**Background**

A contractor spreads fertiliser over small fields and wants a hydrogen fuel-cell multirotor drone, because battery drones land too often. He owns a stock of hydrogen cylinders and changes them at the field's edge. The maker is a small sheet-metal and machining firm and will build 20 a year.

**Goals**

- Carry 5 kg of spreading gear and hover with it for at least 30 minutes on one cylinder.
- Stay controllable with that payload after the loss of any one motor or propeller, and land under power if the hydrogen supply fails.
- When the craft brushes a wall or a tree trunk, the blades must not be what touches.
- Change the cylinder without tools. Break the craft down without tools to pass a van door 1.0 m wide.
- Let the pilot cut power to the motors from a distance, and a helper on the ground cut it clear of the blades.

**Constraints**

- Cylinder: 6 litres, 300 bar, 150 mm across, 500 mm long, neck M18 x 1.5.
- The spreading gear clamps to two round rods, 12 mm across and 60 mm apart. It needs 225 mm of free height under the craft.
- Ready to fly: at most 2.0 m long, 2.0 m wide and 0.9 m high.
- Take-off mass with payload below 25 kg, the class limit in many countries.
- Touchdown at 1.0 m/s with the payload, without lasting damage.
- Work outdoors in fertiliser dust and light showers.
- Works cost at most 35,000 euros each, with no more than 5,000 euros of dedicated tooling in all.
- The maker cannot laminate carbon.

## Design

**What one cylinder allows**

Six litres at 300 bar hold about 125 g of hydrogen. At 33.3 kWh/kg and half of it turned into current, that is 2.08 kWh. Thirty minutes therefore allow 4.2 kW in hover.

I estimate the craft at 22.4 kg, still to be weighed, against a budget of 19.5 kg. With the payload it weighs 27.4 kg, or 269 N. The hover and landing loads below use that figure.

**Eight propellers inside two metres**

| Option | At the brief's limits | Verdict |
|---|---|---|
| Four single rotors | Rings could grow to 1 m, and hover would take less power | One lost rotor leaves a corner without lift |
| Eight rotors side by side | Eight guarded 30-inch discs, in a 3 x 3 grid round the body, need 2.4 m each way | Too wide |
| Four coaxial pairs | 1.74 m wide | Chosen |

Each pair lifts 130 N at full speed, so four lift 520 N, or 1.9 times the weight. If one rotor stops, its arm still gives about 60 N. The opposite arm matches that, and the other two give 75 N each. The lone motor then runs above its rated 1.6 N m; how long it can must be worked out.

The propellers are 30 inch. Hover power goes roughly as one over diameter, so 24-inch ones would need about 3.6 x 30/24 = 4.5 kW, more than the gas allows.

**What each motor must turn**

Hover with the payload takes 1.42 N m at 2,280 rpm. Eight motors then need 8 x 1.42 x 239 rad/s = 2.7 kW at the shafts, and about 3.6 kW with losses and fans.

A 100 rpm/V outrunner gives 0.095 N m per ampere, so 2.85 N m at 30 A. It is rated 1.6 N m continuously. No reducer is needed.

Two 6901 bearings carry about 65 N of thrust. A retainer clamps their inner rings to the bell, so thrust is held both ways. Torque passes from the magnet ring through the bell and four M3 screws to the propeller.

**Stack for hover, packs for climbs**

Full thrust draws 200 A at 48 V, or 9.6 kW. A stack for all of that would weigh about 4.3 x 9.6/3.7 = 11 kg. I use a 3.7 kW stack of 4.3 kg and two 0.5 kg battery packs straight on the bus. The converter gives about 75 A of its rated 77 A, as its losses come out of the stack's 3.7 kW, and the packs about 63 A each. Alone, the packs hold 2 x 1.6 Ah x 44.4 V = 142 Wh, which is about two minutes of hover in which to land.

**Cylinder above, power module below**

With both above the frame, the arms would sink to about 0.28 m and the lower propellers to about 0.2 m, beside the spreading gear. With the module below, the arms lie at 530 mm. The cylinder lifts out at the top, and 254 mm stay free underneath.

**Arms that unplug**

A folding arm would keep its 0.81 m ring on the body. Each arm instead slides off a stub, ring included. A cam lever clamps the joint, a sprung plunger locks it, and two plugs inside the spigot part as the arm leaves.

Arms are octagonal 6063 tube, 35 mm across flats with a 1 mm wall. At the outer root clamp, 130 N x 0.488 m = 63 N m. Over a section modulus of 980 mm³ that is 65 MPa, against a typical yield of 215 MPa. The carrier screw's hole underneath, at 54 MPa and about three times that at its edge, needs a fatigue sum before release.

**Rings as bumpers**

The ring's inner radius is 403 mm and the blade tip's 381 mm, which leaves 22 mm. The ring lies between the two propeller planes, so an upright wall or trunk meets it first. The upper tips turn 56 mm above the ring's edge and 24 mm inside its outer face, so at about 23° of bank they would touch. As ring and blades give a little, the flight controller is set to hold bank, in any direction and in every flight mode, to 15°, at some cost in speed.

**Landing on two leaning legs**

I size the gear for 1.2 m/s, a fifth above the brief. The peak is estimated at 11 g: 27.4 x 9.81 x 11 / 2 = 1,480 N per leg.

- Leg: 1,480 N x 0.200 m / 1,160 mm³ = 255 MPa, and about 265 MPa with the thrust along it. Typical yield of 6061-T6 is 275 MPa, the least 240 MPa. At 1.0 m/s it sees about 220 MPa.
- Leg bridges: two folded webs join both legs, at about 177 MPa across the lightening slots. Yield is about 190 MPa, at least 160 MPa.
- The bottom plate takes this load on to the arm clamps, so it is 7075.

**Made without moulds**

Twenty a year and 5,000 euros of tooling rule out moulded and cast parts. Flat and folded sheet, sawn tube and printed nylon need only jigs. The three large skins need only simple forming tools.

| Pieces | Material | Process and what it asks |
|---|---|---|
| Centre and motor plates | 6061; 7075 for bottom and motor plates | Laser; dowel holes reamed |
| Arms, stubs, spigots, skids; legs | 6063; 6061 | Sawn octagonal tube, jig-drilled |
| Clamps, couplings | 6061 | Milled |
| Motor bases, bells | 6061 | Turned and tapped; bases also milled |
| Motor shafts | 303 stainless | Turned |
| Guard bands, splices | 6061 | Laser-cut strip, rolled |
| Leg bridges, end frames, air housing | 5052 | Laser, folded with an inner radius of one thickness |
| Spokes, payload rails | 7075 | Sawn tube |
| Tees, caps, saddles, battery bays | PA12 | Powder printing, no supports |
| Shell, belly pan; canopy | ASA; PETG | Vacuum forming, routed |
| Nose lens | Resin | Printed |

Bought: stack, converter, fans, packs, cylinder, regulator, motor kits, speed controllers, propellers, contactor, avionics, radio stop switches, cam levers and plungers. The maker laminates no carbon.

**Leads, gas and the stop**

Supply and signal run inside the arms to controllers between the motor plates. A power board between the centre plates feeds eight outlets.

A 6 mm hose runs from the regulator to a normally closed valve on the stack. A second shut-off valve sits on the regulator itself.

A latching 200 A contactor cuts the motors. The pilot's radio switch opens it, and so does a button on the rear frame, 200 mm below the lower propellers. To press it, a helper must reach about 0.7 m in, between and below the rear blades. He therefore has a latching radio stop switch of his own, which opens the same contactor and, like the button, keeps it open while set. The blades reach 660 + 381 = 1,041 mm from the craft's middle, so at 5 m he stands almost 4 m clear of them. The switch has a cover, as a chance press in flight would drop the craft. For the same reason a lost signal does not open the contactor, but the pilot can close it only while the receiver hears that the helper's switch is not set.

Leads leave the belly pan through grommets under the shell. The pan's well has four drains. A foam filter guards the stack's air, and the controllers are potted.

**Order of assembly and service**

Motors are built first, then arms. Clamps and stubs are closed between the centre plates, and the power board goes in through a hatch in the top one. Legs follow, then the power module from below, arms, guards, avionics, pan and shell. Cylinder, canopy, propellers and batteries come last.

To change the cylinder, close its hand valve, undo two thumb screws, slide the canopy forward and lift it out. Then open two straps, one push-in hose and one plug. The regulator leaves with the cylinder, so each cylinder needs its own for a change without tools.

**Against the brief**

Each craft is delivered with the helper's switch paired, the bank limit set and a manual that forbids walking up before the contactor is open and the blades have stopped. The model that follows does not solve the miss on mass, and no craft is released until the buyer has answered on it.

| Target | Verdict |
|---|---|
| 5 kg payload | Thrust met, 1.9 times the weight; rails to be tested |
| 30 min hover | 2.08/3.6 h = 35 min; to be tested |
| One rotor lost; hydrogen lost | To be tested |
| Blades kept off walls and trunks | Upright surfaces only, up to 15° of bank; to be tested, as a bump that presses the ring in by 24 - 56 x tan 15° = 9 mm would then let a blade touch; the band's give between spokes must be worked out, and the band stiffened if it is more |
| Cylinder change without tools | Met if the buyer takes a regulator for each cylinder, which he must be asked |
| 1.0 m door | Met: body 0.86 m, arm with ring 0.81 m |
| Power cut | Pilot: provided, to be tested. Helper: provided by his own radio switch, 5.0 - 1.04 = 4.0 m clear of the blades when he stands 5 m from the craft's middle; to be tested |
| Cylinder and rod interfaces | Met: cylinder 150 x 500 mm, M18 x 1.5; rods 12 mm across, 60 mm apart |
| Free height 225 mm | Met, 254 mm |
| 2.0 m long and wide, 0.9 m high | Met, 1.74 m each way and 0.80 m |
| Below 25 kg | Missed: 27.4 kg. Only a payload under about 2.6 kg, spreader included, stays below it, which weighing the craft must confirm. Will the buyer get a permit for the heavier class, or spread less per flight? |
| Touchdown at 1.0 m/s | Not shown: about 220 MPa in the leg and 177/1.2 = 148 MPa in the bridges are within a tenth of the least yields, on an estimated peak. Both must be strengthened for a landing on one skid, and a drop test must measure the peak |
| Dust and showers | To be tested |
| 35,000 euros; 5,000 euros of tooling | Not costed, to be done before release; jigs, printed parts and a stack sized for hover serve it |

These weak spots remain:

- Aluminium costs about 1.6 kg over carbon. Carbon alone would still leave 25.8 kg.
- The stack has only 0.1 kW to spare in hover with the payload. If hover measures higher, the packs drain, and a larger stack is needed.
- At full thrust the contactor works at its rating, but it bears 300 A for 60 s.
- The rings do not stop a hand or a level branch at blade height. If the buyer flies among branches, hoops at that height must be added. The hand I do not accept, so the manual has the pilot open the contactor after each landing by his switch, which alone can close it again, and nobody may walk up until the blades stand still.
- The landing sum assumes that both skids touch together. One alone could put up to 2 x 220 = 440 MPa on its leg and 2 x 148 = 296 MPa in the bridges, past yield, so both must be strengthened before release.

design.py (build123d, millimetres) builds the pieces and their assembly, and ends with product, the parts list, where each made piece names the folder of its shop programs. Its other words: bodies: what moves as one, the first standing still; joins: how the copies of a body hold; joints: a tree, each at 0 in the pose drawn; holds_by: the pair that keeps a setting, or hand, or load; stops: copies that meet at the end of a range; cables: drawn only; order: each copy with the way it comes from, and how far; show: about six seconds of the product at work; carries: the load of its use; yearly: how many are made in a year; spec: the ratings, loads, sizes and flows of such a product; drives: what moves each axis; tools: tool points with their payload; balances: it walks, flies, swims or balances. Part 1 of 4:

FILE: design.py
"""Hydrogen fuel-cell drone: four arms, eight rotors in coaxial pairs, ring guards."""
import functools
import math

from build123d import *


# ---------------------------------------------------------------- sizes
# Places are given in the craft's own frame: x to the nose, y to its left. It stands turned by HEADING, its nose to -y.
HEADING = Rot(0, 0, -90)
M3_CLEAR, M4_CLEAR, M5_CLEAR = 3.4, 4.5, 5.5
WASHER_T, WIDE_WASHER = 0.8, (12, 1)
CLINCH_HOLE = {3: 4.2, 4: 5.4}
PILOT = 2.3  # for 2.9 tapping screws in nylon
LEAD_IN = 0.5
PRINT_PLAY = 0.5

# Arms
ARM_Z, MOTOR_R = 530, 660
ARM_ANGLES = (45, 135, 225, 315)  # front left, rear left, rear right, front right
ARM_HANDS = (1, -1, 1, -1)  # mounts and guards are turned over from arm to arm
TUBE, TUBE_CORNER = 35, 3  # octagon, across flats
TUBE_WALL = 1
BUSH_FLANGE, BUSH_LEN, BUSH_WALL = 1.5, 6, 1.2
STUB_R = 102
COUPLING_R, TUBE_END = 315, 42
STUB_LEN, ARM_LEN = COUPLING_R - STUB_R, MOTOR_R - TUBE_END - COUPLING_R
SPIGOT, SPIGOT_WALL, SPIGOT_LEN = 32.7, 1, 110  # like the arms, drawn telescoping tube, within 0.1 across flats
COUPLING, COUPLING_LEN, COUPLING_BORE = 41, 50, 35.3
LUG_Y, LUG_END, LUG_H, LUG_BLEND, SLIT = 27, 33, 20, 6.5, 2
BOSS_W, BOSS_LEN, BOSS_Y = 18, 34, 24.5  # the raised pad on the coupling's other side
LOCK_X, LOCK_HOLE = 10, 4.3  # a screw outboard of the butt pins the coupling to the arm, a plunger inboard locks the arm to the stub
PLUNGER_D, PLUNGER_PITCH, PLUNGER_THREAD, PLUNGER_PIN = 8, 1, 6, 4
SPIGOT_R = COUPLING_R - SPIGOT_LEN / 2
CARRIER_NOSE, CARRIER_BACK, ARM_PLUG_Z = 4, 2, 5.5  # the arm's two plugs meet their sockets as its spigot goes home
MATE_R = SPIGOT_R - CARRIER_NOSE
GUIDE_R, GUIDE_PITCH = 481, 48
GAP = 44  # between each pair of plates
CLAMP_W, CLAMP_T, CLAMP_SPLIT, CLAMP_BOLT, CLAMP_CORNER, CLAMP_HOLE = 54, 8, 0.5, 23, 2.5, 4.3
ROOT_CLAMPS = (112, 168)
CLAMP_EYES, CLAMP_EYE = ((-15, 17), (15, 17)), 6  # lighten each half
MOUNT_CLAMPS = (-50, -82)
PIN_D, PIN_SEAT, PIN_PROUD, PIN_LEN, STUB_PIN_LEN = 3, 3.05, 2, 6, 8  # a dowel in each clamp half carries its shear into the plate
STUB_PIN_HOLE = 3.1  # the inner root clamps' dowels also stop and clock the stub
CHEEK_X, CHEEK_T = sum(MOUNT_CLAMPS) / 2, 2

# Motor mounts and motors; heights count from the motor plate's outer face
MOUNT_T, MOUNT_R, MOUNT_TAIL, MOUNT_LOBE = 2.5, 46, 89, 16
MOUNT_WINDOWS, WINDOW_R, WINDOW_D = (52, -52, 142, -142), 34, 13
LEAD_SLOT_X, LEAD_SLOT, MOUNT_BORE = 34, (20, 8), 20
POST_R, POST_D, POST_TAP = 52, 12, 10
POST_PIN_R, POST_PIN_D, POST_PIN_SEAT, POST_PIN_LEN, POST_PIN_HOLE = 4, 2, 2.05, 6, 5  # aims the spoke
MOTOR_D, MOTOR_PCD = 87, 38
BEARING_BORE, BEARING_D, BEARING_W = 12, 24, 6  # 6901 with C3 clearance
BEARING_Z, BEARING_SEAT, JOURNAL = (2, 15), 24.02, 12.005  # H7 and k5: only the turning rings are pressed
BEARING_FLOAT = 0.1  # the lower outer ring stays clear of its shoulder, and is bonded where a 20 N preload puts it
BASE_D, BASE_FLANGE, BASE_H, BASE_BORE, BASE_SHOULDER = 48, 6, 21, 21.5, 32.5
BASE_FLAT = 17.5  # the flange is cut back on three sides, between its screws
STATOR_BORE, STATOR_D, STATOR_Z, STATOR_H, SLOTS, POLES = 30, 80.8, 9, 10, 36, 42
STATOR_SEAT, DOWEL_R, DOWEL_D, DOWEL_LEN = 29.95, 20.5, 3, 16  # bonded, so that it does not squeeze the bearing under it
PRESS = 0.04  # interference of the bell's seat
RING_BORE, RING_Z, RING_TOP = 84.6, 4, 24
BELL_BOSS, BELL_UNDER = 15.5, 22.5
BELL_SPIGOT, BELL_SKIRT_Z = 84.66, 19.8  # the skirt is pressed into the magnet ring, down to the magnets, and grips harder as it warms
BELL_POCKET, BELL_POCKET_Z = (34, 81), 24.2
BELL_RIM, BELL_CROWN, SEAT_D, SEAT_Z = 25.5, 26.5, 32, 33
HEAD_D, HEAD_H, HEAD_SEAT = 15, 2, 15.2
SHAFT_SHORT = 0.3  # at both ends, so that the retainer clamps the bearings and the propeller lies on the bell
PILOT_D, PILOT_H, SHAFT_TAP, SHAFT_HOLLOW, SHAFT_HOLLOW_Z = 9.97, 6, 10, 8, 18
RETAINER_T, SPACER_D, SPACER_BORE = 2, 15, 12.1
SPACER_Z = BEARING_Z[0] + BEARING_W
SPACER_LEN = BEARING_Z[1] - SPACER_Z
ESC_SIZE, ESC_LIFT, ESC_LUG, ESC_FOOT = (52, 32, 12), 4, 28, 5.5

# Propellers, 30 x 10.5 inch; hub face for four M3 on a 23 circle round a 10 bore
PROP_HUB, PROP_HUB_H, PROP_BORE, PROP_PCD = 36, 12, 10, 23
PROP_PLATE_T, PROP_SINK = 3, 6.8
BLADE = [  # radius, leading edge, trailing edge, height of the leading edge, angle, thickness
    (6, 15, -15, 0, 0, 11), (24, 16, -17, 0, 2, 10), (48, 20, -27, 4, 14, 9), (78, 26, -44, 7, 21, 8), (115, 30, -52, 8, 20, 7),
    (170, 31, -46, 7, 14, 6), (235, 28, -35, 5, 10, 4.5), (300, 23, -23, 4, 8, 3.5), (345, 18, -15, 3, 7, 2.5), (370, 14, -10, 3, 7, 2),
    (381, 8, -5, 2, 7, 1.5)]
ROTOR_ANGLES = (0, 90, 0, 92, 0, 84, 0, 90)  # upper, lower; arm by arm

# Guards
GUARD_R, BAND_T, BAND_H = 403, 2, 20
SPOKE_ANGLES = (15, 135, -105)
BAND_FROM, BAND_TO = 0.1, 176.9
SPLICE_H, SPLICE_ANGLE, BOND = 30, 19, 0.1
SPOKE_D, SPOKE_WALL, SPOKE_SEAT, SPOKE_FROM = 7, 0.8, 7.1, 49
FOOT_LEN, FOOT_SOLE = 40, 16
SPOKE_LEN = GUARD_R - FOOT_SOLE - SPOKE_FROM
COLLAR_SCREWS, COLLAR_WING, COLLAR_LEN = (175, 172.5), 171, 16

# Centre frame
PLATE_T, PLATE_X, PLATE_Y, PLATE_DIAGONAL = 2, 172, 160, 180
FRAME_Z = ARM_Z - GAP / 2 - PLATE_T
DECK_Z = ARM_Z + GAP / 2 + PLATE_T
HANGER_SCREWS = [(x, y) for x in (161, -161) for y in (-78, 52)]  # driven from below
HANGER_WASHER, HANGER_WASHER_T = 18, 2.5
HATCH = (84, 68, 68)  # the power board comes out through it
TRAY_SCREWS = [(x, y) for x in (-12, 12) for y in (-77, 77)]
SIGNAL_R, CABLE_HOLE_X = 60, 72  # where leads rise through the hatch
BOARD_HALF, BOARD_DIAGONAL, BOARD_T, BOARD_LIFT = 65, 60, 1.6, 6
BOARD_SCREWS = ((0, 57), (0, -57), (57, 0), (-34, 0))
BOARD_Z = FRAME_Z + PLATE_T + BOARD_LIFT
OUTLET_R, OUTLET_SIDE, OUTLET_SIZE, PLUG_LEN, XT60_PITCH = 51, 10, (14, 15.6, 8.2), 12, 7.2  # XT60
XT90_SIZE, XT90_PITCH = (16, 21, 10), 11
BUS_SOCKET_X, BUS_SOCKET_Y = -20, (88, 112, 136)  # under the bottom plate, for the converter, the front pack and the rear pack
BUS_SOCKET_SCREW, BUS_SOCKET_FLANGE, BUS_SOCKET_BACK = 16, 4, 14  # XT90E
INLET_X, INLET_Y = -54, 9
PILOT_SOCKET, SOCKET_X, NOSE_SOCKET_Y, STATUS_SOCKET_Y, CAMERA_SOCKET_Y, SOCKET_H = (50, 14), 38, -1, -8.5, -16, 7  # JST XH
CONTACTOR_X, CONTACTOR_LUG = -118, 24
CAMERA_AT, CAMERA_D, CAMERA_SCREW = (156, -62), 32, 13
LAMP_AT, LAMP_SCREW, LAMP_WALL = (-28, -115), 9, 37

# Landing gear; s runs up the leg from the skid's axis
GEAR_X, SKID_Y, SKID_LEN, LEG_LEAN = 30, 406, 532, 26
SLEEVE = 41
SKID_BANDS, SKID_BAND, SKID_BAND_T = (-228, -135, 135, 228), 46, 8  # the craft stands on these, with tees and caps clear of the floor
SKID_Z = SKID_BAND / 2
LEG_FROM, LEG_TO, LEG_CLAMPS = 28, 522, (460, 506)
LEG_WALL, LEG_SEAT, LEG_SLIT = 1.2, 35.2, 2
LEG_STOP = sum(LEG_CLAMPS) / 2  # a cross bolt takes the landing's thrust along the leg
TEE_LEN, TEE_TOP, TEE_BOLTS, SKID_BOLT = 76, 76, (42, 66), 29
LIMITER_D, LIMITER_WALL, LIMITER_HOLE, LIMITER_LEN = 6, 0.8, 6.2, SLEEVE - PRINT_PLAY
CAP, CAP_LEN, CAP_END = 39, 16, 4
BRIDGE_T, BRIDGE_HALF, BRIDGE_DEPTH, BRIDGE_FLANGE, BRIDGE_SIDE = 2, 152, 56, 22, 32  # legs and bridges bear a touchdown at 1.2 m/s with the payload
BRIDGE_SLOT, BRIDGE_SLOT_Z, BRIDGE_SLOT_PITCH, BRIDGE_EYES = (40, 22), -21, 56, ((105, -23), (145, -32))  # on the neutral axis
BRIDGE_X = GAP / 2 + BRIDGE_T
BRIDGE_HOLES = [(13, y) for y in (-140, -72, 72, 140)]
BRIDGE_SCREWS = [(GEAR_X + side * (BRIDGE_X - x), y) for side in (-1, 1) for x, y in BRIDGE_HOLES]

# Power module
END_X, END_T, END_FLANGE, END_SIDE = 150, 1.5, 22, 16
MODULE_Y, MODULE_Z = (-98, 66), 278
INSIDE_X = END_X - END_T
PANEL_T, PANEL_FLANGE, PANEL_SCREW = 1, 17, 10
GRILLE_Y, FAN_WALL_Y, FLOOR_Z, LID_Z = -92, 23, 296, 434  # their faces toward the air way
AIR_Z = (FLOOR_Z + LID_Z) / 2
LID_SCREW_Y, FLOOR_SCREW_Y, FAN_WALL_SCREW = (-76, 45), (-78, 10), 48
STACK_Y, STACK_DEPTH, STACK_H, STACK_END, CELL_PITCH = -45, 88, 126, 14, 9
STACK_SCREWS = [(STACK_Y + y, AIR_Z + z) for y in (-30, 30) for z in (-50, 50)]
PORT_Z, PORT_D, PORT_PITCH, PORT_DEPTH = 54, 9.7, 0.907, 8  # G1/8
SEAL_D, SEAL_BORE, SEAL_T, SEAL_SHOULDER = 15.9, 10.4, 2, 16  # bonded seal G1/8
NIPPLE_LEN, VALVE_X = PORT_DEPTH + SEAL_T, INSIDE_X + SEAL_T
TERMINAL_X, TERMINAL_Y, TERMINAL_H, TERMINAL_D, BOOT_D = 132, -80, 14, 8, 12
GROMMET_Y, GROMMET_Z, GROMMET_HOLE = -38, 482, 16
GRILLE_SCREWS = [(x, z) for x in (-141.5, 141.5) for z in (-36, 36)]
FILTER_T = 3
FAN, FAN_T, FAN_HOLES, FAN_BORE, FAN_X, FAN_WIRE = 92, 38, 82.5, 88, (-94, 0, 94), 1.6  # standard 92 fan and finger guard
RAIL_D, RAIL_Y, RAIL_Z, RAIL_LEN = 12, 30, 269, 332  # 12 mm payload rails, 60 apart
RAIL_WALL, RAIL_COLLAR, RAIL_COLLAR_W = 1, 22, 8
TRAY_Z = LID_Z + PANEL_T
CONVERTER_X, CONVERTER_Y, CONVERTER_SIZE = -32, -16, (68, 124, 46)
CONVERTER_SCREWS = [(x, y) for x in (-26, 26) for y in (-67, 67)]
DUCTS, DUCT_PITCH, DUCT_W, DUCT_H = 13, 5, 3, 18  # between the fins of the converter's heat sink
LID_VENT_Y = (2, 20)  # through it the stack's fans draw air along those fins, which keeps 110 W of loss to a rise of about 30 K
BATTERY_X, BATTERY_Y, BATTERY_SIZE, BATTERY_PAD = 100, -8, (40, 140, 40), 3
BAY_WALL, BAY_SHORT, BAY_BOSS_H = 2, 6, 10  # the pack stands so far out of its bay
BAY_SCREWS = [(x, y) for x in (-25, 25) for y in (-50, 50)]
BATTERY_STRAP_W, WEBBING = 20, 1.5
STOP_Z, STOP_D = 266, 16  # 200 under the lower propellers

# Hydrogen store
TANK_Z, TANK_R, TANK_REAR, TANK_FRONT, TANK_NECK = 718, 75, -180, 160, 245
TANK_WALL, NECK_D, NECK_THREAD, NECK_DEPTH = 8, 32, 18, 16  # neck M18 x 1.5
NECK_RING, NECK_RECESS = 2, (23, 1.5)  # O-ring 18 x 2, squeezed by a quarter
SADDLE_X, SADDLE_LEN, SADDLE_BASE, SADDLE_ARCH, SADDLE_ANGLE, SADDLE_BOLT = 138, 44, 5, 5, 50, 45
PAD_T, STRAP_W = 2, 32
SADDLE_HOLE_Y, SADDLE_HOLE_Z, SADDLE_WINDOW = 28, 10, (26, 70)
OUTLET_X, OUTLET_DROP, HOSE_D, HOSE_BORE, HOSE_GRIP = 58, 62, 6, 4, 12
VALVE_PORT_X, VALVE_HALF = 18, 12

# Shell, canopy and belly pan; heights count from the shell's rim
RIM_Z, SHELL_T, PAN_T, CANOPY_T = 649, 1.3, 1, 0.8  # walls as formed
SHELL = [  # from nose to tail: rim x, y; edge of the opening x, y, z; lift of the skirt; height of the shoulder
    (515, 0, 456, 0, 28, 14, 22), (489, 36, 438, 24, 29, 14, 23), (405, 85, 378, 50, 31, 14, 25), (285, 128, 278, 75, 33, 14, 27),
    (95, 170, 95, 93, 36, 14, 28), (-90, 198, -75, 96, 40, 14, 30), (-245, 213, -185, 90, 52, 16, 36), (-326, 190, -280, 72, 70, 22, 55),
    (-384, 104, -340, 39, 84, 30, 70), (-402, 0, -358, 0, 88, 32, 72)]
NOSE_W, NOSE_PLAY, LENS_WALL = 52, 0.3, 4
BLOCK_D, FRONT_BLOCK, MIDDLE_BLOCK, REAR_BLOCK = 16, (390, 68), (-138, 112), (-235, 178)
CANOPY_R, CANOPY_REAR, CANOPY_TAIL, CANOPY_NOSE, CANOPY_MOUTH = 81, -180, 172, 88, 232
CANOPY_DRAFT, CANOPY_LIP, CANOPY_TONGUE = 3.5, 1, 8  # it slides forward off its keeper and lifts out through the shell's opening
EAR_X, EAR_Y, EAR_W, EAR_BLEND = 243, 62, 18, 10.5  # for its two thumb screws
CANOPY_SCREWS = [(EAR_X, EAR_Y), (EAR_X, -EAR_Y)]
KEEPER_X = CANOPY_REAR - CANOPY_TAIL - CANOPY_DRAFT - CANOPY_LIP - CANOPY_TONGUE
INSERT_D, INSERT_LEN = 5, 6
CANOPY_VENTS, VENT_D = (-175, -160, -145), 4
PAN_INSET, WELL_X, WELL_SIZE, WELL_DEPTH, WELL_DRAFT, WELL_BLEND = 3.5, 55, (590, 160, 60), 28, 25, 8
PAN_Z = RIM_Z + PAN_T
WELL_Z = PAN_Z - WELL_DEPTH
DECK_POST_D, DECK_POST_LEN = 10, WELL_Z - PAN_T - DECK_Z
DECK_PILOT_D, DECK_PILOT_LEN = 7, PAN_T + SADDLE_BASE - 0.2  # passes pan and saddle, so that the screw's force goes through metal
DECK_PILOT_HOLE = 7.3
DECK_POSTS = [(x, y) for x in (SADDLE_X, -SADDLE_X) for y in (-SADDLE_BOLT, SADDLE_BOLT)]
SHELL_POST_D, SHELL_POST_FOOT, SHELL_POST_WALL = 22, 30, 1.2
DRAINS, DRAIN_D = [(x, y) for x in (-200, 270) for y in (-20, 20)], 10  # beyond both ends of the centre plates
GNSS_X, GNSS_Y, NOSE_LAMP_X = -75, 138, 482
PAN_GROMMET_X = -30  # all leads leave the pan here, in the dry under the shell
PILOT_PAD, RADIO_AT, RECEIVER_AT = (90, 40, 5), (40, 118), (-110, 0)
STOP_RECEIVER_AT, STOP_RECEIVER_SIZE = (-108, 42), (40, 22, 14)

UP = (Align.CENTER, Align.CENTER, Align.MIN)
DOWN = (Align.CENTER, Align.CENTER, Align.MAX)
CUT = Mode.SUBTRACT


# ---------------------------------------------------------------- shared sketches
def polar(radius, angle):
    return radius * math.cos(math.radians(angle)), radius * math.sin(math.radians(angle))


def facing(point, direction):
    return Location(Plane(point, z_dir=direction))


def octagon(flats, corner=0):
    with BuildSketch() as sketch:
        RegularPolygon(flats / 2, 8, major_radius=False, rotation=22.5)
        if corner:
            fillet(sketch.vertices(), corner)
    return sketch.sketch


def outline(points, plane=Plane.XY, corner=0):
    with BuildSketch(plane) as sketch:
        with BuildLine():
            Polyline(*points, close=True)
        make_face()
        if corner:
            fillet(sketch.vertices(), corner)
    return sketch.sketch


def section(*points):
    """Half section (radius, height) of a turned piece."""
    return outline(points, Plane.XZ)


def ring_sector(inner, outer, start, end):
    with BuildSketch() as sketch:
        with BuildLine():
            CenterArc((0, 0), inner, start, end - start)
            CenterArc((0, 0), outer, start, end - start)
            Line(polar(inner, start), polar(outer, start))
            Line(polar(inner, end), polar(outer, end))
        make_face()
    return sketch.sketch


def bend_section(thickness, height):
    """A flange and its bend, inner radius one thickness. The outer corner is the origin; the sheet lies to -x, the flange rises along y."""
    outer = 2 * thickness
    with BuildSketch() as sketch:
        add(Pos(-outer, outer) * ring_sector(thickness, outer, -90, 0))
        with Locations((0, outer)):
            Rectangle(thickness, height - outer, align=(Align.MAX, Align.MIN))
    return sketch.sketch


def corner_plane(origin, outward, rising):
    return Plane(origin, x_dir=outward, z_dir=Vector(outward).cross(Vector(rising)))


def eight_sided(half_x, half_y, diagonal, corner):
    with BuildSketch() as sketch:
        Rectangle(2 * half_x, 2 * half_y)
        Rectangle(2 * diagonal, 2 * diagonal, rotation=45, mode=Mode.INTERSECT)
        fillet(sketch.vertices(), corner)
    return sketch.sketch


def tube_section(flats=TUBE, wall=TUBE_WALL):
    return octagon(flats, TUBE_CORNER) - octagon(flats - 2 * wall, TUBE_CORNER - wall)


def radial(angle, radius):
    """On a circle about z, facing outward."""
    return facing((*polar(radius, angle), 0), (*polar(1, angle), 0))


# ---------------------------------------------------------------- arms
STUB_PIN_Z, CARRIER_SCREW_R = ROOT_CLAMPS[0] - STUB_R, MATE_R - OUTLET_SIZE[0] / 2


def make_arm_stub():
    """Sawn from the same length as its arm's tube, so that the coupling grips both alike."""
    with BuildPart() as part:
        extrude(tube_section(), STUB_LEN)
        with Locations(facing((0, 0, STUB_PIN_Z), (1, 0, 0))):
            Cylinder(STUB_PIN_HOLE / 2, 2 * TUBE, mode=CUT)
        with Locations(facing((TUBE / 2, 0, CARRIER_SCREW_R - STUB_R), (1, 0, 0))):
            Hole(M3_CLEAR / 2, 2 * TUBE_WALL)
        with Locations(facing((0, TUBE / 2, STUB_LEN - LOCK_X), (0, 1, 0))):
            Hole(LOCK_HOLE / 2, 2 * TUBE_WALL)
    return part.part


GUIDE_HOLES = [GUIDE_R - COUPLING_R + side * GUIDE_PITCH / 2 for side in (-1, 1)]
CHEEK_HOLE = MOTOR_R + CHEEK_X - COUPLING_R


def make_arm_tube():
    with BuildPart() as part:
        extrude(tube_section(), ARM_LEN)
        with Locations(*[facing((0, -TUBE / 2, z), (0, -1, 0)) for z in GUIDE_HOLES]):
            Hole(M3_CLEAR / 2, 2 * TUBE_WALL)
        with Locations(facing((0, TUBE / 2, LOCK_X), (0, 1, 0))):
            Hole(LOCK_HOLE / 2, 2 * TUBE_WALL)
        with Locations(facing((0, 0, CHEEK_HOLE), (0, 1, 0))):
            Cylinder(M3_CLEAR / 2, 2 * TUBE, mode=CUT)
    return part.part


SPIGOT_HOLES = [SPIGOT_LEN / 2 + side * LOCK_X for side in (-1, 1)]


def make_arm_spigot():
    """Bonded with the coupling's screw in its outer hole, which sets its depth"""
    with BuildPart() as part:
        extrude(tube_section(SPIGOT, SPIGOT_WALL), SPIGOT_LEN)
        with Locations(*[facing((0, SPIGOT / 2, z), (0, 1, 0)) for z in SPIGOT_HOLES]):
            Hole(LOCK_HOLE / 2, 2 * SPIGOT_WALL)
    return part.part


def connector_seats(start, length):
    """Room for two XT60 from start along x, for their leads behind a shoulder, and a lightening slot on each side."""
    with BuildPart() as part:
        with Locations((start + length / 2, 0, ARM_PLUG_Z), (start + length / 2, 0, -ARM_PLUG_Z)):
            Box(length, OUTLET_SIZE[1] + 0.3, OUTLET_SIZE[2] + 0.3)
            Box(length + 2 * CARRIER_BACK, OUTLET_SIZE[1] - 3, OUTLET_SIZE[2] - 2)
        with BuildSketch(Plane.YZ.offset(start + length / 2)):
            with GridLocations(22.5, 1, 2, 1):
                SlotOverall(15, 4, rotation=90)
        extrude(amount=length / 2 + CARRIER_BACK, both=True)
    return part.part


def make_plug_carrier():
    """In the spigot's end; its nose leads the spigot into the stub"""
    with BuildPart() as part:
        extrude(Plane.YZ * octagon(SPIGOT - 2 * SPIGOT_WALL - 0.3, TUBE_CORNER), PLUG_LEN + CARRIER_BACK - CARRIER_NOSE)
        extrude(Plane.YZ * octagon(SPIGOT, TUBE_CORNER), -CARRIER_NOSE, taper=20)
        add(connector_seats(-CARRIER_NOSE, PLUG_LEN), mode=CUT)
    return part.part


def make_socket_carrier():
    """In the stub, with play enough for its sockets to find the plugs"""
    flats, length = TUBE - 2 * TUBE_WALL - PRINT_PLAY, OUTLET_SIZE[0]
    with BuildPart() as part:
        extrude(Plane.YZ * octagon(flats, TUBE_CORNER), -length - CARRIER_BACK)
        chamfer(part.edges().group_by(Axis.X)[0], 0.8)
        add(connector_seats(-length, length), mode=CUT)
        with Locations(facing((CARRIER_SCREW_R - MATE_R, 0, -flats / 2), (0, 0, -1))):
            Hole(PILOT / 2, 7)
    return part.part


def make_tube_bush():
    """Covers the tube's sawn edge where the leads pass it"""
    spigot = TUBE - 2 * TUBE_WALL - 0.3
    with BuildPart() as part:
        extrude(octagon(TUBE, TUBE_CORNER), BUSH_FLANGE)
        extrude(octagon(spigot, TUBE_CORNER), -BUSH_LEN)
        extrude(octagon(spigot - 2 * BUSH_WALL, TUBE_CORNER), BUSH_LEN, both=True, mode=CUT)
        chamfer(part.faces().sort_by(Axis.Z)[-1].inner_wires()[0].edges(), 1)
    return part.part


def make_lead_guide():
    """Keeps the leads of the two controllers apart inside the arm"""
    wall = TUBE / 2 - TUBE_WALL
    with BuildPart() as part:
        extrude(octagon(2 * wall - PRINT_PLAY, TUBE_CORNER), 1.5, both=True)
        with Locations((0, 11, 0), (0, -11, 0)):
            Box(19, 11, 3, mode=CUT)
        with Locations((0, 0, 0)):
            Box(10, 5, 3, mode=CUT)
        with Locations((-wall, 0, 0)):
            Box(10, 7, GUIDE_PITCH + 10, align=(Align.MIN, Align.CENTER, Align.CENTER))
        with Locations(*[facing((-wall, 0, side * GUIDE_PITCH / 2), (-1, 0, 0)) for side in (-1, 1)]):
            Hole(PILOT / 2, 10)
    return part.part


def clamp_outline(corner=CLAMP_CORNER):
    with BuildSketch() as sketch:
        with Locations((0, CLAMP_SPLIT / 2)):
            Rectangle(CLAMP_W, (GAP - CLAMP_SPLIT) / 2, align=(Align.CENTER, Align.MIN))
        add(octagon(TUBE, corner), mode=CUT)
    return sketch.sketch


def make_tube_clamp():
    with BuildPart() as part:
        extrude(clamp_outline(), CLAMP_T / 2, both=True)
        with Locations(*[facing((x, GAP / 2, 0), (0, 1, 0)) for x in (-CLAMP_BOLT, CLAMP_BOLT)]):
            Hole(CLAMP_HOLE / 2)
        with Locations(facing((0, GAP / 2, 0), (0, 1, 0))):
            Hole(PIN_D / 2)
        with Locations(*CLAMP_EYES):
            Hole(CLAMP_EYE / 2)
    return part.part


def make_mount_cheek():
    """Closes the mount's side between its clamps; its bolt passes the tube and sets the mount's place on the arm."""
    with BuildPart() as part:
        Box(MOUNT_CLAMPS[0] - MOUNT_CLAMPS[1] - CLAMP_T - PRINT_PLAY, GAP - PRINT_PLAY, CHEEK_T, align=DOWN)
        Cylinder(5, (CLAMP_W - TUBE) / 2, align=DOWN)
        Hole(M3_CLEAR / 2)
    return part.part


def coupling_outline():
    with BuildSketch() as sketch:
        add(octagon(COUPLING))
        Rectangle(LUG_H, LUG_END, align=(Align.CENTER, Align.MAX))
        Rectangle(BOSS_W, BOSS_Y, align=(Align.CENTER, Align.MIN))
        fillet([v for v in sketch.vertices() if TUBE / 2 < abs(v.Y) < COUPLING / 2], LUG_BLEND)
        fillet(sketch.vertices().group_by(Axis.Y)[0], 2)
    return sketch.sketch


def make_arm_coupling():
    with BuildPart() as part:
        extrude(coupling_outline(), COUPLING_LEN / 2, both=True)
        extrude(octagon(COUPLING_BORE), COUPLING_LEN / 2, both=True, mode=CUT)
        ends = part.faces().filter_by(Axis.Z)
        chamfer([edge for face in ends for edge in face.inner_wires()[0].edges()], LEAD_IN)
        Box(SLIT, LUG_END, COUPLING_LEN, align=(Align.CENTER, Align.MAX, Align.CENTER), mode=CUT)
        with Locations(facing((LUG_H / 2, -LUG_Y, 0), (1, 0, 0))):
            Hole(M5_CLEAR / 2)
        with Locations(*[(0, COUPLING / 2, side * COUPLING_LEN / 2) for side in (-1, 1)]):
            Box(COUPLING, BOSS_Y, COUPLING_LEN - BOSS_LEN, align=(Align.CENTER, Align.MIN, Align.CENTER), mode=CUT)
        for z, thread_d in ((LOCK_X, 4), (-LOCK_X, PLUNGER_D)):
            with Locations(facing((0, BOSS_Y, z), (0, 1, 0))):
                Hole(thread_d / 2, BOSS_Y / 2)
    return part.part


def make_arm_plunger():
    with BuildPart() as part:
        Cylinder(PLUNGER_PIN / 2, PLUNGER_THREAD + PLUNGER_PIN, align=DOWN)
        chamfer(part.edges().sort_by(Axis.Z)[0], 0.3)
        Cylinder(PLUNGER_D / 2, PLUNGER_THREAD, align=DOWN)
        with BuildSketch():
            RegularPolygon(5, 6, major_radius=False)
        extrude(amount=3)
        revolve(section((0, 3), (4, 3), (4, 8), (6.5, 10), (6.5, 12), (5.5, 13), (0, 13)), Axis.Z)
    return part.part


LEVER_SHANK = 30


def make_cam_lever():
    with BuildPart() as part:
        Cylinder(2.5, LEVER_SHANK, align=DOWN)
        Cylinder(5.5, 4, align=UP)
        with Locations((0, 0, 10)):
            Cylinder(7, 11, rotation=(90, 0, 0))
        extrude(outline([(0, 17), (-20, 18), (-44, 15), (-44, 12), (-20, 14), (0, 10)], Plane.XZ, 1), 4.5, both=True)
    return part.part


# ---------------------------------------------------------------- motor mounts and motors
MOTOR_HOLES = [polar(MOTOR_PCD / 2, 45 + 90 * k) for k in range(4)]
PROP_HOLES = [polar(PROP_PCD / 2, 45 + 90 * k) for k in range(4)]
MOUNT_BOLTS = [(x, y) for x in MOUNT_CLAMPS for y in (-CLAMP_BOLT, CLAMP_BOLT)]
POSTS = [polar(POST_R, angle) for angle in SPOKE_ANGLES]
ESC_SCREWS = [(0, -ESC_LUG), (0, ESC_LUG)]
MOUNT_PINS = [(x, 0) for x in MOUNT_CLAMPS]
POST_PINS = [polar(POST_R - POST_PIN_R, angle) for angle in SPOKE_ANGLES]


def motor_plate_blank():
    with BuildSketch() as sketch:
        Circle(MOUNT_R)
        with Locations((-MOUNT_TAIL, 0)):
            RectangleRounded(MOUNT_TAIL, CLAMP_W + 4, 5, align=(Align.MIN, Align.CENTER))
        for angle in SPOKE_ANGLES:
            with Locations(polar(POST_R / 2, angle)):
                SlotCenterToCenter(POST_R, MOUNT_LOBE, rotation=angle)
        Circle(MOUNT_BORE / 2, mode=CUT)
        with Locations((CHEEK_X, 0)):
            SlotOverall(34, 18, rotation=90, mode=CUT)
        with Locations(*[polar(WINDOW_R, angle) for angle in MOUNT_WINDOWS]):
            Circle(WINDOW_D / 2, mode=CUT)
        with Locations((LEAD_SLOT_X, 0)):
            SlotOverall(*LEAD_SLOT, rotation=90, mode=CUT)
        with Locations(*MOTOR_HOLES, *MOUNT_BOLTS, *POSTS):
            Circle(M4_CLEAR / 2, mode=CUT)
    return sketch.sketch


def make_motor_plate():
    with BuildPart() as part:
        extrude(motor_plate_blank(), MOUNT_T)
        with Locations(*ESC_SCREWS):
            Hole(2.5 / 2)
        with Locations(*MOUNT_PINS):
            Hole(PIN_SEAT / 2)
        with Locations(*POST_PINS):
            Hole(POST_PIN_SEAT / 2)
    return part.part


POST_DRILL = POST_TAP + 3


def make_spoke_post():
    with BuildPart() as part:
        Cylinder(POST_D / 2, GAP)
        chamfer(part.edges().filter_by(GeomType.CIRCLE), LEAD_IN)
        with Locations(facing((0, 0, GAP / 2), (0, 0, 1)), facing((0, 0, -GAP / 2), (0, 0, -1))):
            Hole(4 / 2, POST_TAP)
            Hole(3.3 / 2, POST_DRILL)
        with Locations(facing((SPOKE_FROM - POST_R, 0, 0), (1, 0, 0))):
            Cylinder(SPOKE_SEAT / 2, POST_D, align=UP, mode=CUT)
        with Locations(facing((-POST_PIN_R, 0, -GAP / 2), (0, 0, -1))):
            Hole(POST_PIN_D / 2, POST_PIN_HOLE)
    return part.part


def make_motor_base():
    seat, bore, hub = BEARING_SEAT / 2, BASE_BORE / 2, STATOR_SEAT / 2
    low, high, c = BEARING_Z[0] + BEARING_W + BEARING_FLOAT, BEARING_Z[1], LEAD_IN
    with BuildPart() as part:
        revolve(section((seat + c, 0), (BASE_D / 2, 0), (BASE_D / 2, BASE_FLANGE), (BASE_SHOULDER / 2, BASE_FLANGE), (BASE_SHOULDER / 2, STATOR_Z),
                        (hub, STATOR_Z), (hub, BASE_H - c), (hub - c, BASE_H), (seat + c, BASE_H), (seat, BASE_H - c), (seat, high), (bore, high),
                        (bore, low), (seat, low), (seat, c)), Axis.Z)
        with PolarLocations(BASE_FLAT, 3, -90, 270):
            Box(BASE_D, BASE_D, BASE_FLANGE, align=(Align.MIN, Align.CENTER, Align.MIN), mode=CUT)
        with Locations(*MOTOR_HOLES):
            Hole(4 / 2)
        with Locations((-DOWEL_R, 0)):
            Hole(DOWEL_D / 2)
    return part.part


def make_motor_shaft():
    r, seat, c, low, head = JOURNAL / 2, (BEARING_BORE + PRESS) / 2, LEAD_IN, BEARING_Z[0] + SHAFT_SHORT, SEAT_Z - HEAD_H
    shoulder, top = SEAT_Z - SHAFT_SHORT, SEAT_Z + PILOT_H
    with BuildPart() as part:
        revolve(section((2.5, low), (r - c, low), (r, low + c), (r, BASE_H), (seat, BASE_H + c), (seat, head), (HEAD_D / 2, head), (HEAD_D / 2, shoulder),
                        (PILOT_D / 2, shoulder), (PILOT_D / 2, top - c), (PILOT_D / 2 - c, top), (SHAFT_HOLLOW / 2, top), (SHAFT_HOLLOW / 2, SHAFT_HOLLOW_Z),
                        (2.1, SHAFT_HOLLOW_Z - 0.4), (2.1, low + SHAFT_TAP), (2.5, low + SHAFT_TAP)), Axis.Z)
    return part.part


def make_motor_bell():
    r, c, head = BEARING_BORE / 2, LEAD_IN, SEAT_Z - HEAD_H
    with BuildPart() as part:
        revolve(section((r, BASE_H), (BELL_BOSS / 2, BASE_H), (BELL_BOSS / 2, BELL_UNDER), (BELL_POCKET[1] / 2, BELL_UNDER),
                        (BELL_POCKET[1] / 2, BELL_SKIRT_Z), (BELL_SPIGOT / 2 - c, BELL_SKIRT_Z), (BELL_SPIGOT / 2, BELL_SKIRT_Z + c),
                        (BELL_SPIGOT / 2, RING_TOP), (MOTOR_D / 2, RING_TOP), (MOTOR_D / 2, BELL_RIM - c), (MOTOR_D / 2 - c, BELL_RIM), (SEAT_D / 2, BELL_CROWN),
                        (SEAT_D / 2, SEAT_Z - c), (SEAT_D / 2 - c, SEAT_Z), (HEAD_SEAT / 2, SEAT_Z), (HEAD_SEAT / 2, head), (r + c, head), (r, head - c)), Axis.Z)
        with BuildSketch(Plane.XY.offset(BELL_UNDER)):
            Circle(BELL_POCKET[1] / 2)
            Circle(BELL_POCKET[0] / 2, mode=CUT)
        extrude(amount=BELL_POCKET_Z - BELL_UNDER, mode=CUT)
        with Locations(*PROP_HOLES):
            Hole(3 / 2)
    return part.part


def make_bearing_spacer():
    """Between the inner rings"""
    with BuildPart() as part:
        Cylinder(SPACER_D / 2, SPACER_LEN, align=UP)
        Hole(SPACER_BORE / 2)
    return part.part


def make_shaft_retainer():
    """Clamps the bearings' inner rings and carries the thrust; the drive's torque does not pass it"""
    with BuildPart() as part:
        Cylinder(BELL_BOSS / 2, RETAINER_T, align=UP)
        Hole(M5_CLEAR / 2)
    return part.part


def make_stator():
    """Carrier, laminated star and coils"""
    bore, mid = STATOR_BORE / 2, STATOR_Z + STATOR_H / 2
    with BuildPart() as part:
        revolve(section((bore, STATOR_Z), (17.5, STATOR_Z), (17.5, mid - 1.5), (24.5, mid - 1.5), (24.5, STATOR_Z), (27.5, STATOR_Z), (27.5, STATOR_Z + STATOR_H),
                        (24.5, STATOR_Z + STATOR_H), (24.5, mid + 1.5), (17.5, mid + 1.5), (17.5, STATOR_Z + STATOR_H), (bore, STATOR_Z + STATOR_H)), Axis.Z)
        with Locations((0, 0, mid)), PolarLocations(33.7, SLOTS):
            Box(STATOR_D - 2 * 33.7 - 0.1, 2.6, STATOR_H)
            Box(10, 4.4, STATOR_H + 4)
        with Locations((-DOWEL_R, 0)):
            Hole(DOWEL_D / 2 + 0.15)
    return part.part


def make_magnet_ring():
    with BuildPart() as part:
        revolve(section((RING_BORE / 2, RING_Z), (MOTOR_D / 2, RING_Z), (MOTOR_D / 2, RING_TOP), (RING_BORE / 2, RING_TOP)), Axis.Z)
        with Locations((0, 0, STATOR_Z + STATOR_H / 2)), PolarLocations(41.7, POLES):
            Box(1.8, 5, STATOR_H + 1)
    return part.part


def make_bearing_inner():
    with BuildPart() as part:
        Cylinder(7.9, BEARING_W, align=UP)
        Hole(BEARING_BORE / 2)
    return part.part


def make_bearing_outer():
    with BuildPart() as part:
        revolve(section((8, 0.3), (10.2, 0.3), (10.2, 0), (BEARING_D / 2, 0), (BEARING_D / 2, BEARING_W), (10.2, BEARING_W), (10.2, BEARING_W - 0.3), (8, BEARING_W - 0.3)), Axis.Z)
    return part.part


def make_speed_controller():
    length, width, height = ESC_SIZE
    with BuildPart() as part:
        with Locations((0, 0, ESC_LIFT)):
            Box(length, width, height, align=UP)
        with Locations((0, 0, ESC_LIFT + height)), GridLocations(1, 5, 1, 5):
            Box(length - 8, 2.5, 2, align=DOWN, mode=CUT)
        with Locations((0, 0, ESC_FOOT)):
            Box(9, 2 * ESC_LUG, 2, align=DOWN)
        with Locations(*ESC_SCREWS):
            Cylinder(4.5, ESC_FOOT, align=UP)
            Hole(2.9 / 2)
    return part.part


def aerofoil(radius, lead, trail, lift, angle, thick):
    """A blade's section: an ellipse at the hub, cambered and fuller toward its nose further out."""
    (cos, sin), grown = polar(1, angle), min(angle / 7, 1)
    chord = (lead - trail) / cos
    edges = []
    for side in (1, -1):
        points = []
        for k in range(7):
            along = (1 - math.cos(k * math.pi / 6)) / 2
            up = 0.12 * grown * chord * along * (1 - along) + side * math.sin(k * math.pi / 6) * thick / 2 * (1 + grown * (0.3 - 0.7 * along))
            points.append(Vector(radius, lead - along * chord * cos - up * sin, lift - along * chord * sin + up * cos))
        rise = Vector(0, -sin, cos) * (side * thick / 4)
        aft = Vector(0, -cos, -sin) * (chord / 50)
        edges.append(Edge.make_spline(points, [rise + aft / 4, aft - rise * (1 - 0.5 * grown)], parameters=list(range(7)), scale=False))
    return Wire(edges)


def make_propeller_ccw():
    blade = Solid.make_loft([aerofoil(*row) for row in BLADE])
    with BuildPart() as part:
        Cylinder(PROP_HUB / 2, PROP_HUB_H, rotation=(0, 0, 90))
        with PolarLocations(0, 2):
            add(blade)
        Hole(PROP_BORE / 2)
        with Locations(*PROP_HOLES):
            Hole(3.2 / 2)
    return part.part


def make_propeller_cw():
    with BuildPart() as part:
        add(make_propeller_ccw())
        mirror(about=Plane.XZ, mode=Mode.REPLACE)
    return part.part


PROP_PLATE_HOLE = 4


def make_propeller_plate():
    with BuildPart() as part:
        Cylinder(SEAT_D / 2, PROP_PLATE_T, align=UP)
        chamfer(part.edges().sort_by(Axis.Z)[-1], LEAD_IN)
        Hole(PROP_PLATE_HOLE / 2)
        with Locations((0, 0, PROP_PLATE_T)), Locations(*PROP_HOLES):
            CounterSinkHole(M3_CLEAR / 2, PROP_SINK / 2, counter_sink_angle=90)
    return part.part


# ---------------------------------------------------------------- guards
def band_holes(side):
    return sorted([abs(a) for a in SPOKE_ANGLES if a * side > 0] + list(COLLAR_SCREWS))


def guard_band(side):
    with BuildPart() as part:
        extrude(ring_sector(GUARD_R, GUARD_R + BAND_T, *sorted((side * BAND_FROM, side * BAND_TO))), BAND_H / 2, both=True)
        with Locations(*[radial(side * angle, GUARD_R) for angle in band_holes(side)]):
            Cylinder(M3_CLEAR / 2, 3 * BAND_T, mode=CUT)
    return part.part


def make_guard_band_a():
    return guard_band(1)


def make_guard_band_b():
    return guard_band(-1)


SPLICE_R = GUARD_R + BAND_T + BOND


def make_guard_splice():
    with BuildPart() as part:
        extrude(ring_sector(SPLICE_R, SPLICE_R + BAND_T, -SPLICE_ANGLE, SPLICE_ANGLE), SPLICE_H / 2, both=True)
        with Locations(radial(SPOKE_ANGLES[0], SPLICE_R)):
            Cylinder(M3_CLEAR / 2, 3 * BAND_T, mode=CUT)
    return part.part


def make_guard_collar():
    """Built about the arm's axis; the ring's centre lies at +x."""
    centre = Pos(GUARD_R, 0, 0)
    with BuildPart() as part:
        extrude(centre * ring_sector(GUARD_R - 9, GUARD_R, COLLAR_WING, 360 - COLLAR_WING), 7, both=True)
        extrude(Plane.YZ.offset(-BAND_T) * octagon(COUPLING, 2), COLLAR_LEN)
        extrude(Plane.YZ.offset(-BAND_T) * octagon(TUBE + PRINT_PLAY, TUBE_CORNER), COLLAR_LEN, mode=CUT)
        chamfer(part.faces().sort_by(Axis.X)[0].inner_wires()[0].edges(), 0.8)
        with Locations(*[centre * radial(side * angle, GUARD_R) for angle in COLLAR_SCREWS for side in (1, -1)]):
            Cylinder(PILOT / 2, 20, mode=CUT)
    return part.part


def make_spoke():
    with BuildPart() as part:
        Cylinder(SPOKE_D / 2, SPOKE_LEN, align=UP)
        Hole(SPOKE_D / 2 - SPOKE_WALL)
    return part.part


def make_spoke_foot():
    """Its sole follows the band; the spoke comes from -x."""
    with BuildPart() as part:
        with BuildSketch(Plane.YZ):
            Ellipse(13, 9)
        with BuildSketch(Plane.YZ.offset(-FOOT_LEN)):
            Ellipse(5.3, 5)
        loft()
        with Locations((-GUARD_R, 0, 0)):
            Cylinder(GUARD_R, BAND_H, rotation=(0, 0, 90), mode=Mode.INTERSECT)
        with Locations(facing((0, 0, 0), (1, 0, 0))):
            Hole(PILOT / 2, FOOT_SOLE + 1)
        with Locations(facing((-FOOT_LEN, 0, 0), (-1, 0, 0))):
            CounterSinkHole(SPOKE_D / 2 + 0.15, SPOKE_D / 2 + 0.6, FOOT_LEN - FOOT_SOLE, 90)
    return part.part


# ---------------------------------------------------------------- centre frame
ROOT_BOLTS = [tuple((Rot(0, 0, angle) * Pos(r, y)).position)[:2] for angle in ARM_ANGLES for r in ROOT_CLAMPS for y in (-CLAMP_BOLT, CLAMP_BOLT)]
CONTACTOR_SCREWS = [(CONTACTOR_X, side * CONTACTOR_LUG) for side in (-1, 1)]
ROOT_PINS = [polar(r, angle) for angle in ARM_ANGLES for r in ROOT_CLAMPS]
SHELL_POSTS = [polar(sum(ROOT_CLAMPS) / 2, angle) for angle in ARM_ANGLES]
BUS_SOCKET_SCREWS = [(BUS_SOCKET_X + side * BUS_SOCKET_SCREW, y) for y in BUS_SOCKET_Y for side in (-1, 1)]
CAMERA_SCREWS = [(CAMERA_AT[0], CAMERA_AT[1] + side * CAMERA_SCREW) for side in (-1, 1)]
LAMP_SCREWS = [(LAMP_AT[0] + x, LAMP_AT[1] + y) for x in (-LAMP_SCREW, LAMP_SCREW) for y in (-LAMP_SCREW, LAMP_SCREW)]


def bottom_plate_blank():
    """Carries a touchdown from the leg bridges to the root clamps; its side windows lie between the bridges, off that way."""
    with BuildSketch() as sketch:
        add(eight_sided(PLATE_X, PLATE_Y, PLATE_DIAGONAL, 10))
        for x, y, length, width in ((-70, 0, 54, 64), (12, 0, 68, 86), (108, 0, 74, 84), (-150, 0, 24, 70), (GEAR_X, 106, 24, 50), (GEAR_X, -106, 24, 50)):
            with Locations((x, y)):
                RectangleRounded(length, width, 10, mode=CUT)
        with Locations(*[(BUS_SOCKET_X, y) for y in BUS_SOCKET_Y]):
            Rectangle(XT90_SIZE[1] + PRINT_PLAY, XT90_SIZE[2] + PRINT_PLAY, mode=CUT)
        with Locations(*SHELL_POSTS):
            Circle(17, mode=CUT)
        with Locations(*ROOT_BOLTS, *CONTACTOR_SCREWS, *HANGER_SCREWS):
            Circle(CLINCH_HOLE[4] / 2, mode=CUT)
        with Locations(*BOARD_SCREWS):
            Circle(CLINCH_HOLE[3] / 2, mode=CUT)
        with Locations(*BRIDGE_SCREWS):
            Circle(M4_CLEAR / 2, mode=CUT)
        with Locations(*BUS_SOCKET_SCREWS):
            Circle(M3_CLEAR / 2, mode=CUT)
    return sketch.sketch


def top_plate_blank():
    with BuildSketch() as sketch:
        add(eight_sided(PLATE_X, PLATE_Y, PLATE_DIAGONAL, 10))
        add(eight_sided(*HATCH, 10), mode=CUT)
        with Locations((128, 0), (-24, 122)):
            RectangleRounded(56, 50, 12, mode=CUT)
        with Locations(*CONTACTOR_SCREWS):
            Circle(5, mode=CUT)  # for the driver
        with Locations(*TRAY_SCREWS):
            Circle(CLINCH_HOLE[3] / 2, mode=CUT)
        with Locations(*ROOT_BOLTS, *DECK_POSTS):
            Circle(M4_CLEAR / 2, mode=CUT)
        with Locations(*CAMERA_SCREWS, *LAMP_SCREWS, *SHELL_POSTS):
            Circle(M3_CLEAR / 2, mode=CUT)
    return sketch.sketch


def centre_plate(blank):
    with BuildPart() as part:
        extrude(blank, PLATE_T)
        with Locations(*ROOT_PINS):
            Hole(PIN_SEAT / 2)
    return part.part


def make_bottom_plate():
    return centre_plate(bottom_plate_blank())


def make_top_plate():
    return centre_plate(top_plate_blank())


def make_pilot_tray():
    """Carries the flight controller across the hatch"""
    x, y = TRAY_SCREWS[-1]
    with BuildPart() as part:
        with BuildSketch() as sketch:
            Rectangle(2 * x + 12, 2 * y + 12)
            Rectangle(PILOT_PAD[0] + 2, PILOT_PAD[1] + 2)
            fillet(sketch.vertices(), 4)
            with Locations((0, 47), (0, -47)):
                SlotOverall(44, 20, rotation=90, mode=CUT)
            with Locations((24, 0), (-24, 0)):
                Circle(11, mode=CUT)
            with Locations(*TRAY_SCREWS):
                Circle(M3_CLEAR / 2, mode=CUT)
        extrude(amount=PLATE_T)
    return part.part


OUTLET_PINS = [tuple((Rot(0, 0, angle) * Pos(OUTLET_R - 2, side * OUTLET_SIDE + pole * XT60_PITCH / 2)).position)[:2] for angle in ARM_ANGLES for side in (1, -1) for pole in (-1, 1)]

def make_power_board():
    with BuildPart() as part:
        extrude(eight_sided(BOARD_HALF, BOARD_HALF, BOARD_DIAGONAL, 3), BOARD_T)
        with Locations(*BOARD_SCREWS):
            Hole(3.2 / 2)
        with Locations((INLET_X, INLET_Y), (INLET_X, -INLET_Y)):
            Hole(5.3 / 2)
        with Locations(*OUTLET_PINS):
            Hole(2.7 / 2)
    return part.part


XT60_NOSE, XT90_NOSE = (7, 13, 6), (10, 18, 8)


def plug_key(nose, grip=0):
    """Two corners are cut, so that it goes in one way only."""
    y, z = nose[1] / 2 + grip, nose[2] / 2 + grip
    return outline([(-y, -z), (y - 2, -z), (y, 2 - z), (y, z - 2), (y - 2, z), (-y, z)], Plane.YZ)


def make_power_outlet():
    length, _, height = OUTLET_SIZE
    with BuildPart() as part:
        Box(*OUTLET_SIZE, align=(Align.MIN, Align.CENTER, Align.MIN))
        extrude(Pos(length, 0, height / 2) * plug_key(XT60_NOSE), XT60_NOSE[0], dir=(-1, 0, 0), mode=CUT)
    return part.part


def make_bus_socket():
    """Its flange lies on x = 0, and its plug comes from +x"""
    with BuildPart() as part:
        Box(BUS_SOCKET_BACK, *XT90_SIZE[1:], align=(Align.MAX, Align.CENTER, Align.CENTER))
        with BuildSketch(Plane.YZ):
            RectangleRounded(2 * BUS_SOCKET_SCREW + 8, XT90_SIZE[2] + 4, 3)
            with GridLocations(2 * BUS_SOCKET_SCREW, 1, 2, 1):
                Circle(3 / 2, mode=CUT)
        extrude(amount=BUS_SOCKET_FLANGE)
        extrude(Pos(BUS_SOCKET_FLANGE, 0, 0) * plug_key(XT90_NOSE), XT90_NOSE[0], dir=(-1, 0, 0), mode=CUT)
    return part.part


def make_plug(size, nose):
    with BuildPart() as part:
        Box(*size, align=(Align.MIN, Align.CENTER, Align.CENTER))
        extrude(plug_key(nose, PRESS / 2), nose[0], dir=(-1, 0, 0))
    return part.part


SIGNAL_PLUG, SIGNAL_DEPTH, SIGNAL_PROUD = (6.2, 3.4), 4, 2  # JST GH


def signal_key(grip=0):
    """The latch rib on one side lets it in one way only."""
    with BuildSketch() as sketch:
        Rectangle(SIGNAL_PLUG[0] + grip, SIGNAL_PLUG[1] + grip)
        Rectangle(3, SIGNAL_PLUG[1] / 2 + 1, align=(Align.CENTER, Align.MIN))
    return sketch.sketch


def side_port(x, y, z, way):
    return Location(Plane((x, y, z), x_dir=Vector(0, 0, 1).cross(Vector(way)), z_dir=way))


def make_signal_plug():
    with BuildPart() as part:
        extrude(Pos(0, 0, -SIGNAL_DEPTH) * signal_key(PRESS), SIGNAL_DEPTH + SIGNAL_PROUD)
    return part.part


CONTACTOR_FOOT, CONTACTOR_STUD_X, CONTACTOR_STUD_Z = 3, 24, 26


def make_contactor():
    with BuildPart() as part:
        with BuildSketch():
            SlotCenterToCenter(2 * CONTACTOR_LUG, 14, rotation=90)
        extrude(amount=CONTACTOR_FOOT)
        Cylinder(18, 34, align=UP)
        with Locations(*[facing((CONTACTOR_STUD_X, side * INLET_Y, CONTACTOR_STUD_Z), (1, 0, 0)) for side in (-1, 1)]):
            Cylinder(4.5, 14, align=DOWN)
        with Locations((0, CONTACTOR_LUG), (0, -CONTACTOR_LUG)):
            Hole(M4_CLEAR / 2)
    return part.part


def make_deck_post():
    r, pilot, c, top = DECK_POST_D / 2, DECK_PILOT_D / 2, LEAD_IN, DECK_POST_LEN + DECK_PILOT_LEN
    with BuildPart() as part:
        revolve(section((0, 0), (r - c, 0), (r, c), (r, DECK_POST_LEN), (pilot, DECK_POST_LEN), (pilot, top - c), (pilot - c, top), (0, top)), Axis.Z)
        with Locations(facing((0, 0, 0), (0, 0, -1)), (0, 0, top)):
            Hole(4 / 2, POST_TAP)
            Hole(3.3 / 2, POST_DRILL)
    return part.part


def make_shell_post():
    """Stands over an arm's root and steadies the pan."""
    r, top, boss = SHELL_POST_D / 2, RIM_Z - DECK_Z, 3.5
    bore = r - SHELL_POST_WALL
    with BuildPart() as part:
        revolve(section((0, 0), (SHELL_POST_FOOT / 2, 0), (SHELL_POST_FOOT / 2, 2), (r, 6), (r, top), (0, top)), Axis.Z)
        revolve(section((0, 12), (boss, 12), (boss, 2), (bore, 2), (bore, top - 2), (boss, top - 2), (boss, top - 12), (0, top - 12)), Axis.Z, mode=CUT)
        with PolarLocations((bore + boss) / 2, 2):
            Hole(2.5)  # lets the powder out
        with Locations(facing((0, 0, 0), (0, 0, -1)), (0, 0, top)):
            Hole(PILOT / 2, 10)
    return part.part


CAMERA_DROP = 24


def make_camera_holder():
    """Hangs under the top plate."""
    with BuildPart() as part:
        with BuildSketch(Plane.YZ):
            with Locations((0, -CAMERA_DROP)):
                Circle(CAMERA_D / 2 + 3)
            Rectangle(CAMERA_D + 4, 16, align=(Align.CENTER, Align.MAX))
        extrude(amount=8, both=True)
        with Locations(facing((8, 0, -CAMERA_DROP), (1, 0, 0))):
            CounterSinkHole(CAMERA_D / 2 + 0.15, CAMERA_D / 2 + 0.8, counter_sink_angle=90)
        with Locations((0, CAMERA_SCREW), (0, -CAMERA_SCREW)):
            Hole(PILOT / 2, 9)
    return part.part


def make_camera():
    r = CAMERA_D / 2
    with BuildPart() as part:
        revolve(section((0, -20), (r, -20), (r, 0), (r + 2, 0), (r + 2, 3), (r, 5), (12, 5), (12, 3), (9, 3), (9, 12), (8, 13), (6, 13), (6, 11.5), (0, 12.5)), Axis.Z)
    return part.part


LAMP_DROP = 26


def make_lamp_holder():
    """Hangs under the top plate."""
    with BuildPart() as part:
        Box(2 * LAMP_SCREW + 10, 2 * LAMP_SCREW + 10, 9, align=DOWN)
        Box(2 * LAMP_SCREW + 10, LAMP_WALL, 4, align=(Align.CENTER, Align.MAX, Align.MAX))
        with Locations((0, -LAMP_WALL, 0)):
            Box(38, 3, 40, align=(Align.CENTER, Align.MIN, Align.MAX))
        with Locations(facing((0, -LAMP_WALL, -LAMP_DROP), (0, -1, 0))):
            Hole(4, 4)
        with GridLocations(2 * LAMP_SCREW, 2 * LAMP_SCREW, 2, 2):
            Hole(PILOT / 2)
    return part.part


def make_status_lamp():
    with BuildPart() as part:
        with BuildSketch():
            RectangleRounded(42, 30, 12)
        extrude(amount=13)
        fillet(part.edges().group_by(Axis.Z)[-1], 5)
    return part.part


def make_pilot_pad():
    with BuildPart() as part:
        with BuildSketch():
            RectangleRounded(*PILOT_PAD[:2], 4)
        extrude(amount=PILOT_PAD[2])
    return part.part


PILOT_SIZE, PILOT_PORT_Z = (94, 44, 16), 9
PILOT_PORTS = {
    **{f"motor {k}": side_port(math.copysign(35 - 10 * (k % 2), x), math.copysign(PILOT_SIZE[1] / 2, y), PILOT_PORT_Z, (0, math.copysign(1, y), 0))
       for k, (x, y) in enumerate(polar(1, angle) for angle in ARM_ANGLES for _ in range(2))},
    **{name: side_port(x, side * PILOT_SIZE[1] / 2, PILOT_PORT_Z, (0, side, 0)) for name, x, side in (("left GNSS", -12, 1), ("right GNSS", -12, -1), ("radio", 6, 1))},
    **{name: side_port(end * PILOT_SIZE[0] / 2, y, PILOT_PORT_Z, (end, 0, 0))
       for name, y, end in (("board", 12, 1), ("converter", 12, -1), ("receiver", -12, -1))}}


def make_flight_controller():
    with BuildPart() as part:
        Box(*PILOT_SIZE, align=UP)
        Box(38, 38, 31, align=UP)
        fillet(part.edges().filter_by(Axis.Z), 3)
        for port in PILOT_PORTS.values():
            extrude(port * signal_key(), -SIGNAL_DEPTH, mode=CUT)
    return part.part


def make_radio():
    with BuildPart() as part:
        Box(54, 32, 14, align=UP)
        with Locations(facing((-27, 0, 8), (-1, 0, 0))):
            Cylinder(4, 90, align=UP)
    return part.part


def make_receiver():
    with BuildPart() as part:
        Box(40, 24, 12, align=UP)
        fillet(part.edges().filter_by(Axis.Z), 2)
    return part.part


def make_stop_receiver():
    with BuildPart() as part:
        Box(*STOP_RECEIVER_SIZE, align=UP)
        fillet(part.edges().filter_by(Axis.Z), 2)
        with Locations((-14, 0, STOP_RECEIVER_SIZE[2])):
            Cylinder(3, 40, align=UP)
    return part.part


def make_gnss():
    with BuildPart() as part:
        Cylinder(25, 14, align=UP)
        fillet(part.edges().sort_by(Axis.Z)[-1], 6)
    return part.part


# ---------------------------------------------------------------- landing gear
def on_leg(s, out):
    """A point (y, z) of the left leg, s up its axis and so far outward of it."""
    cos, sin = polar(1, LEG_LEAN)
    return SKID_Y - s * sin + out * cos, SKID_Z + s * cos + out * sin
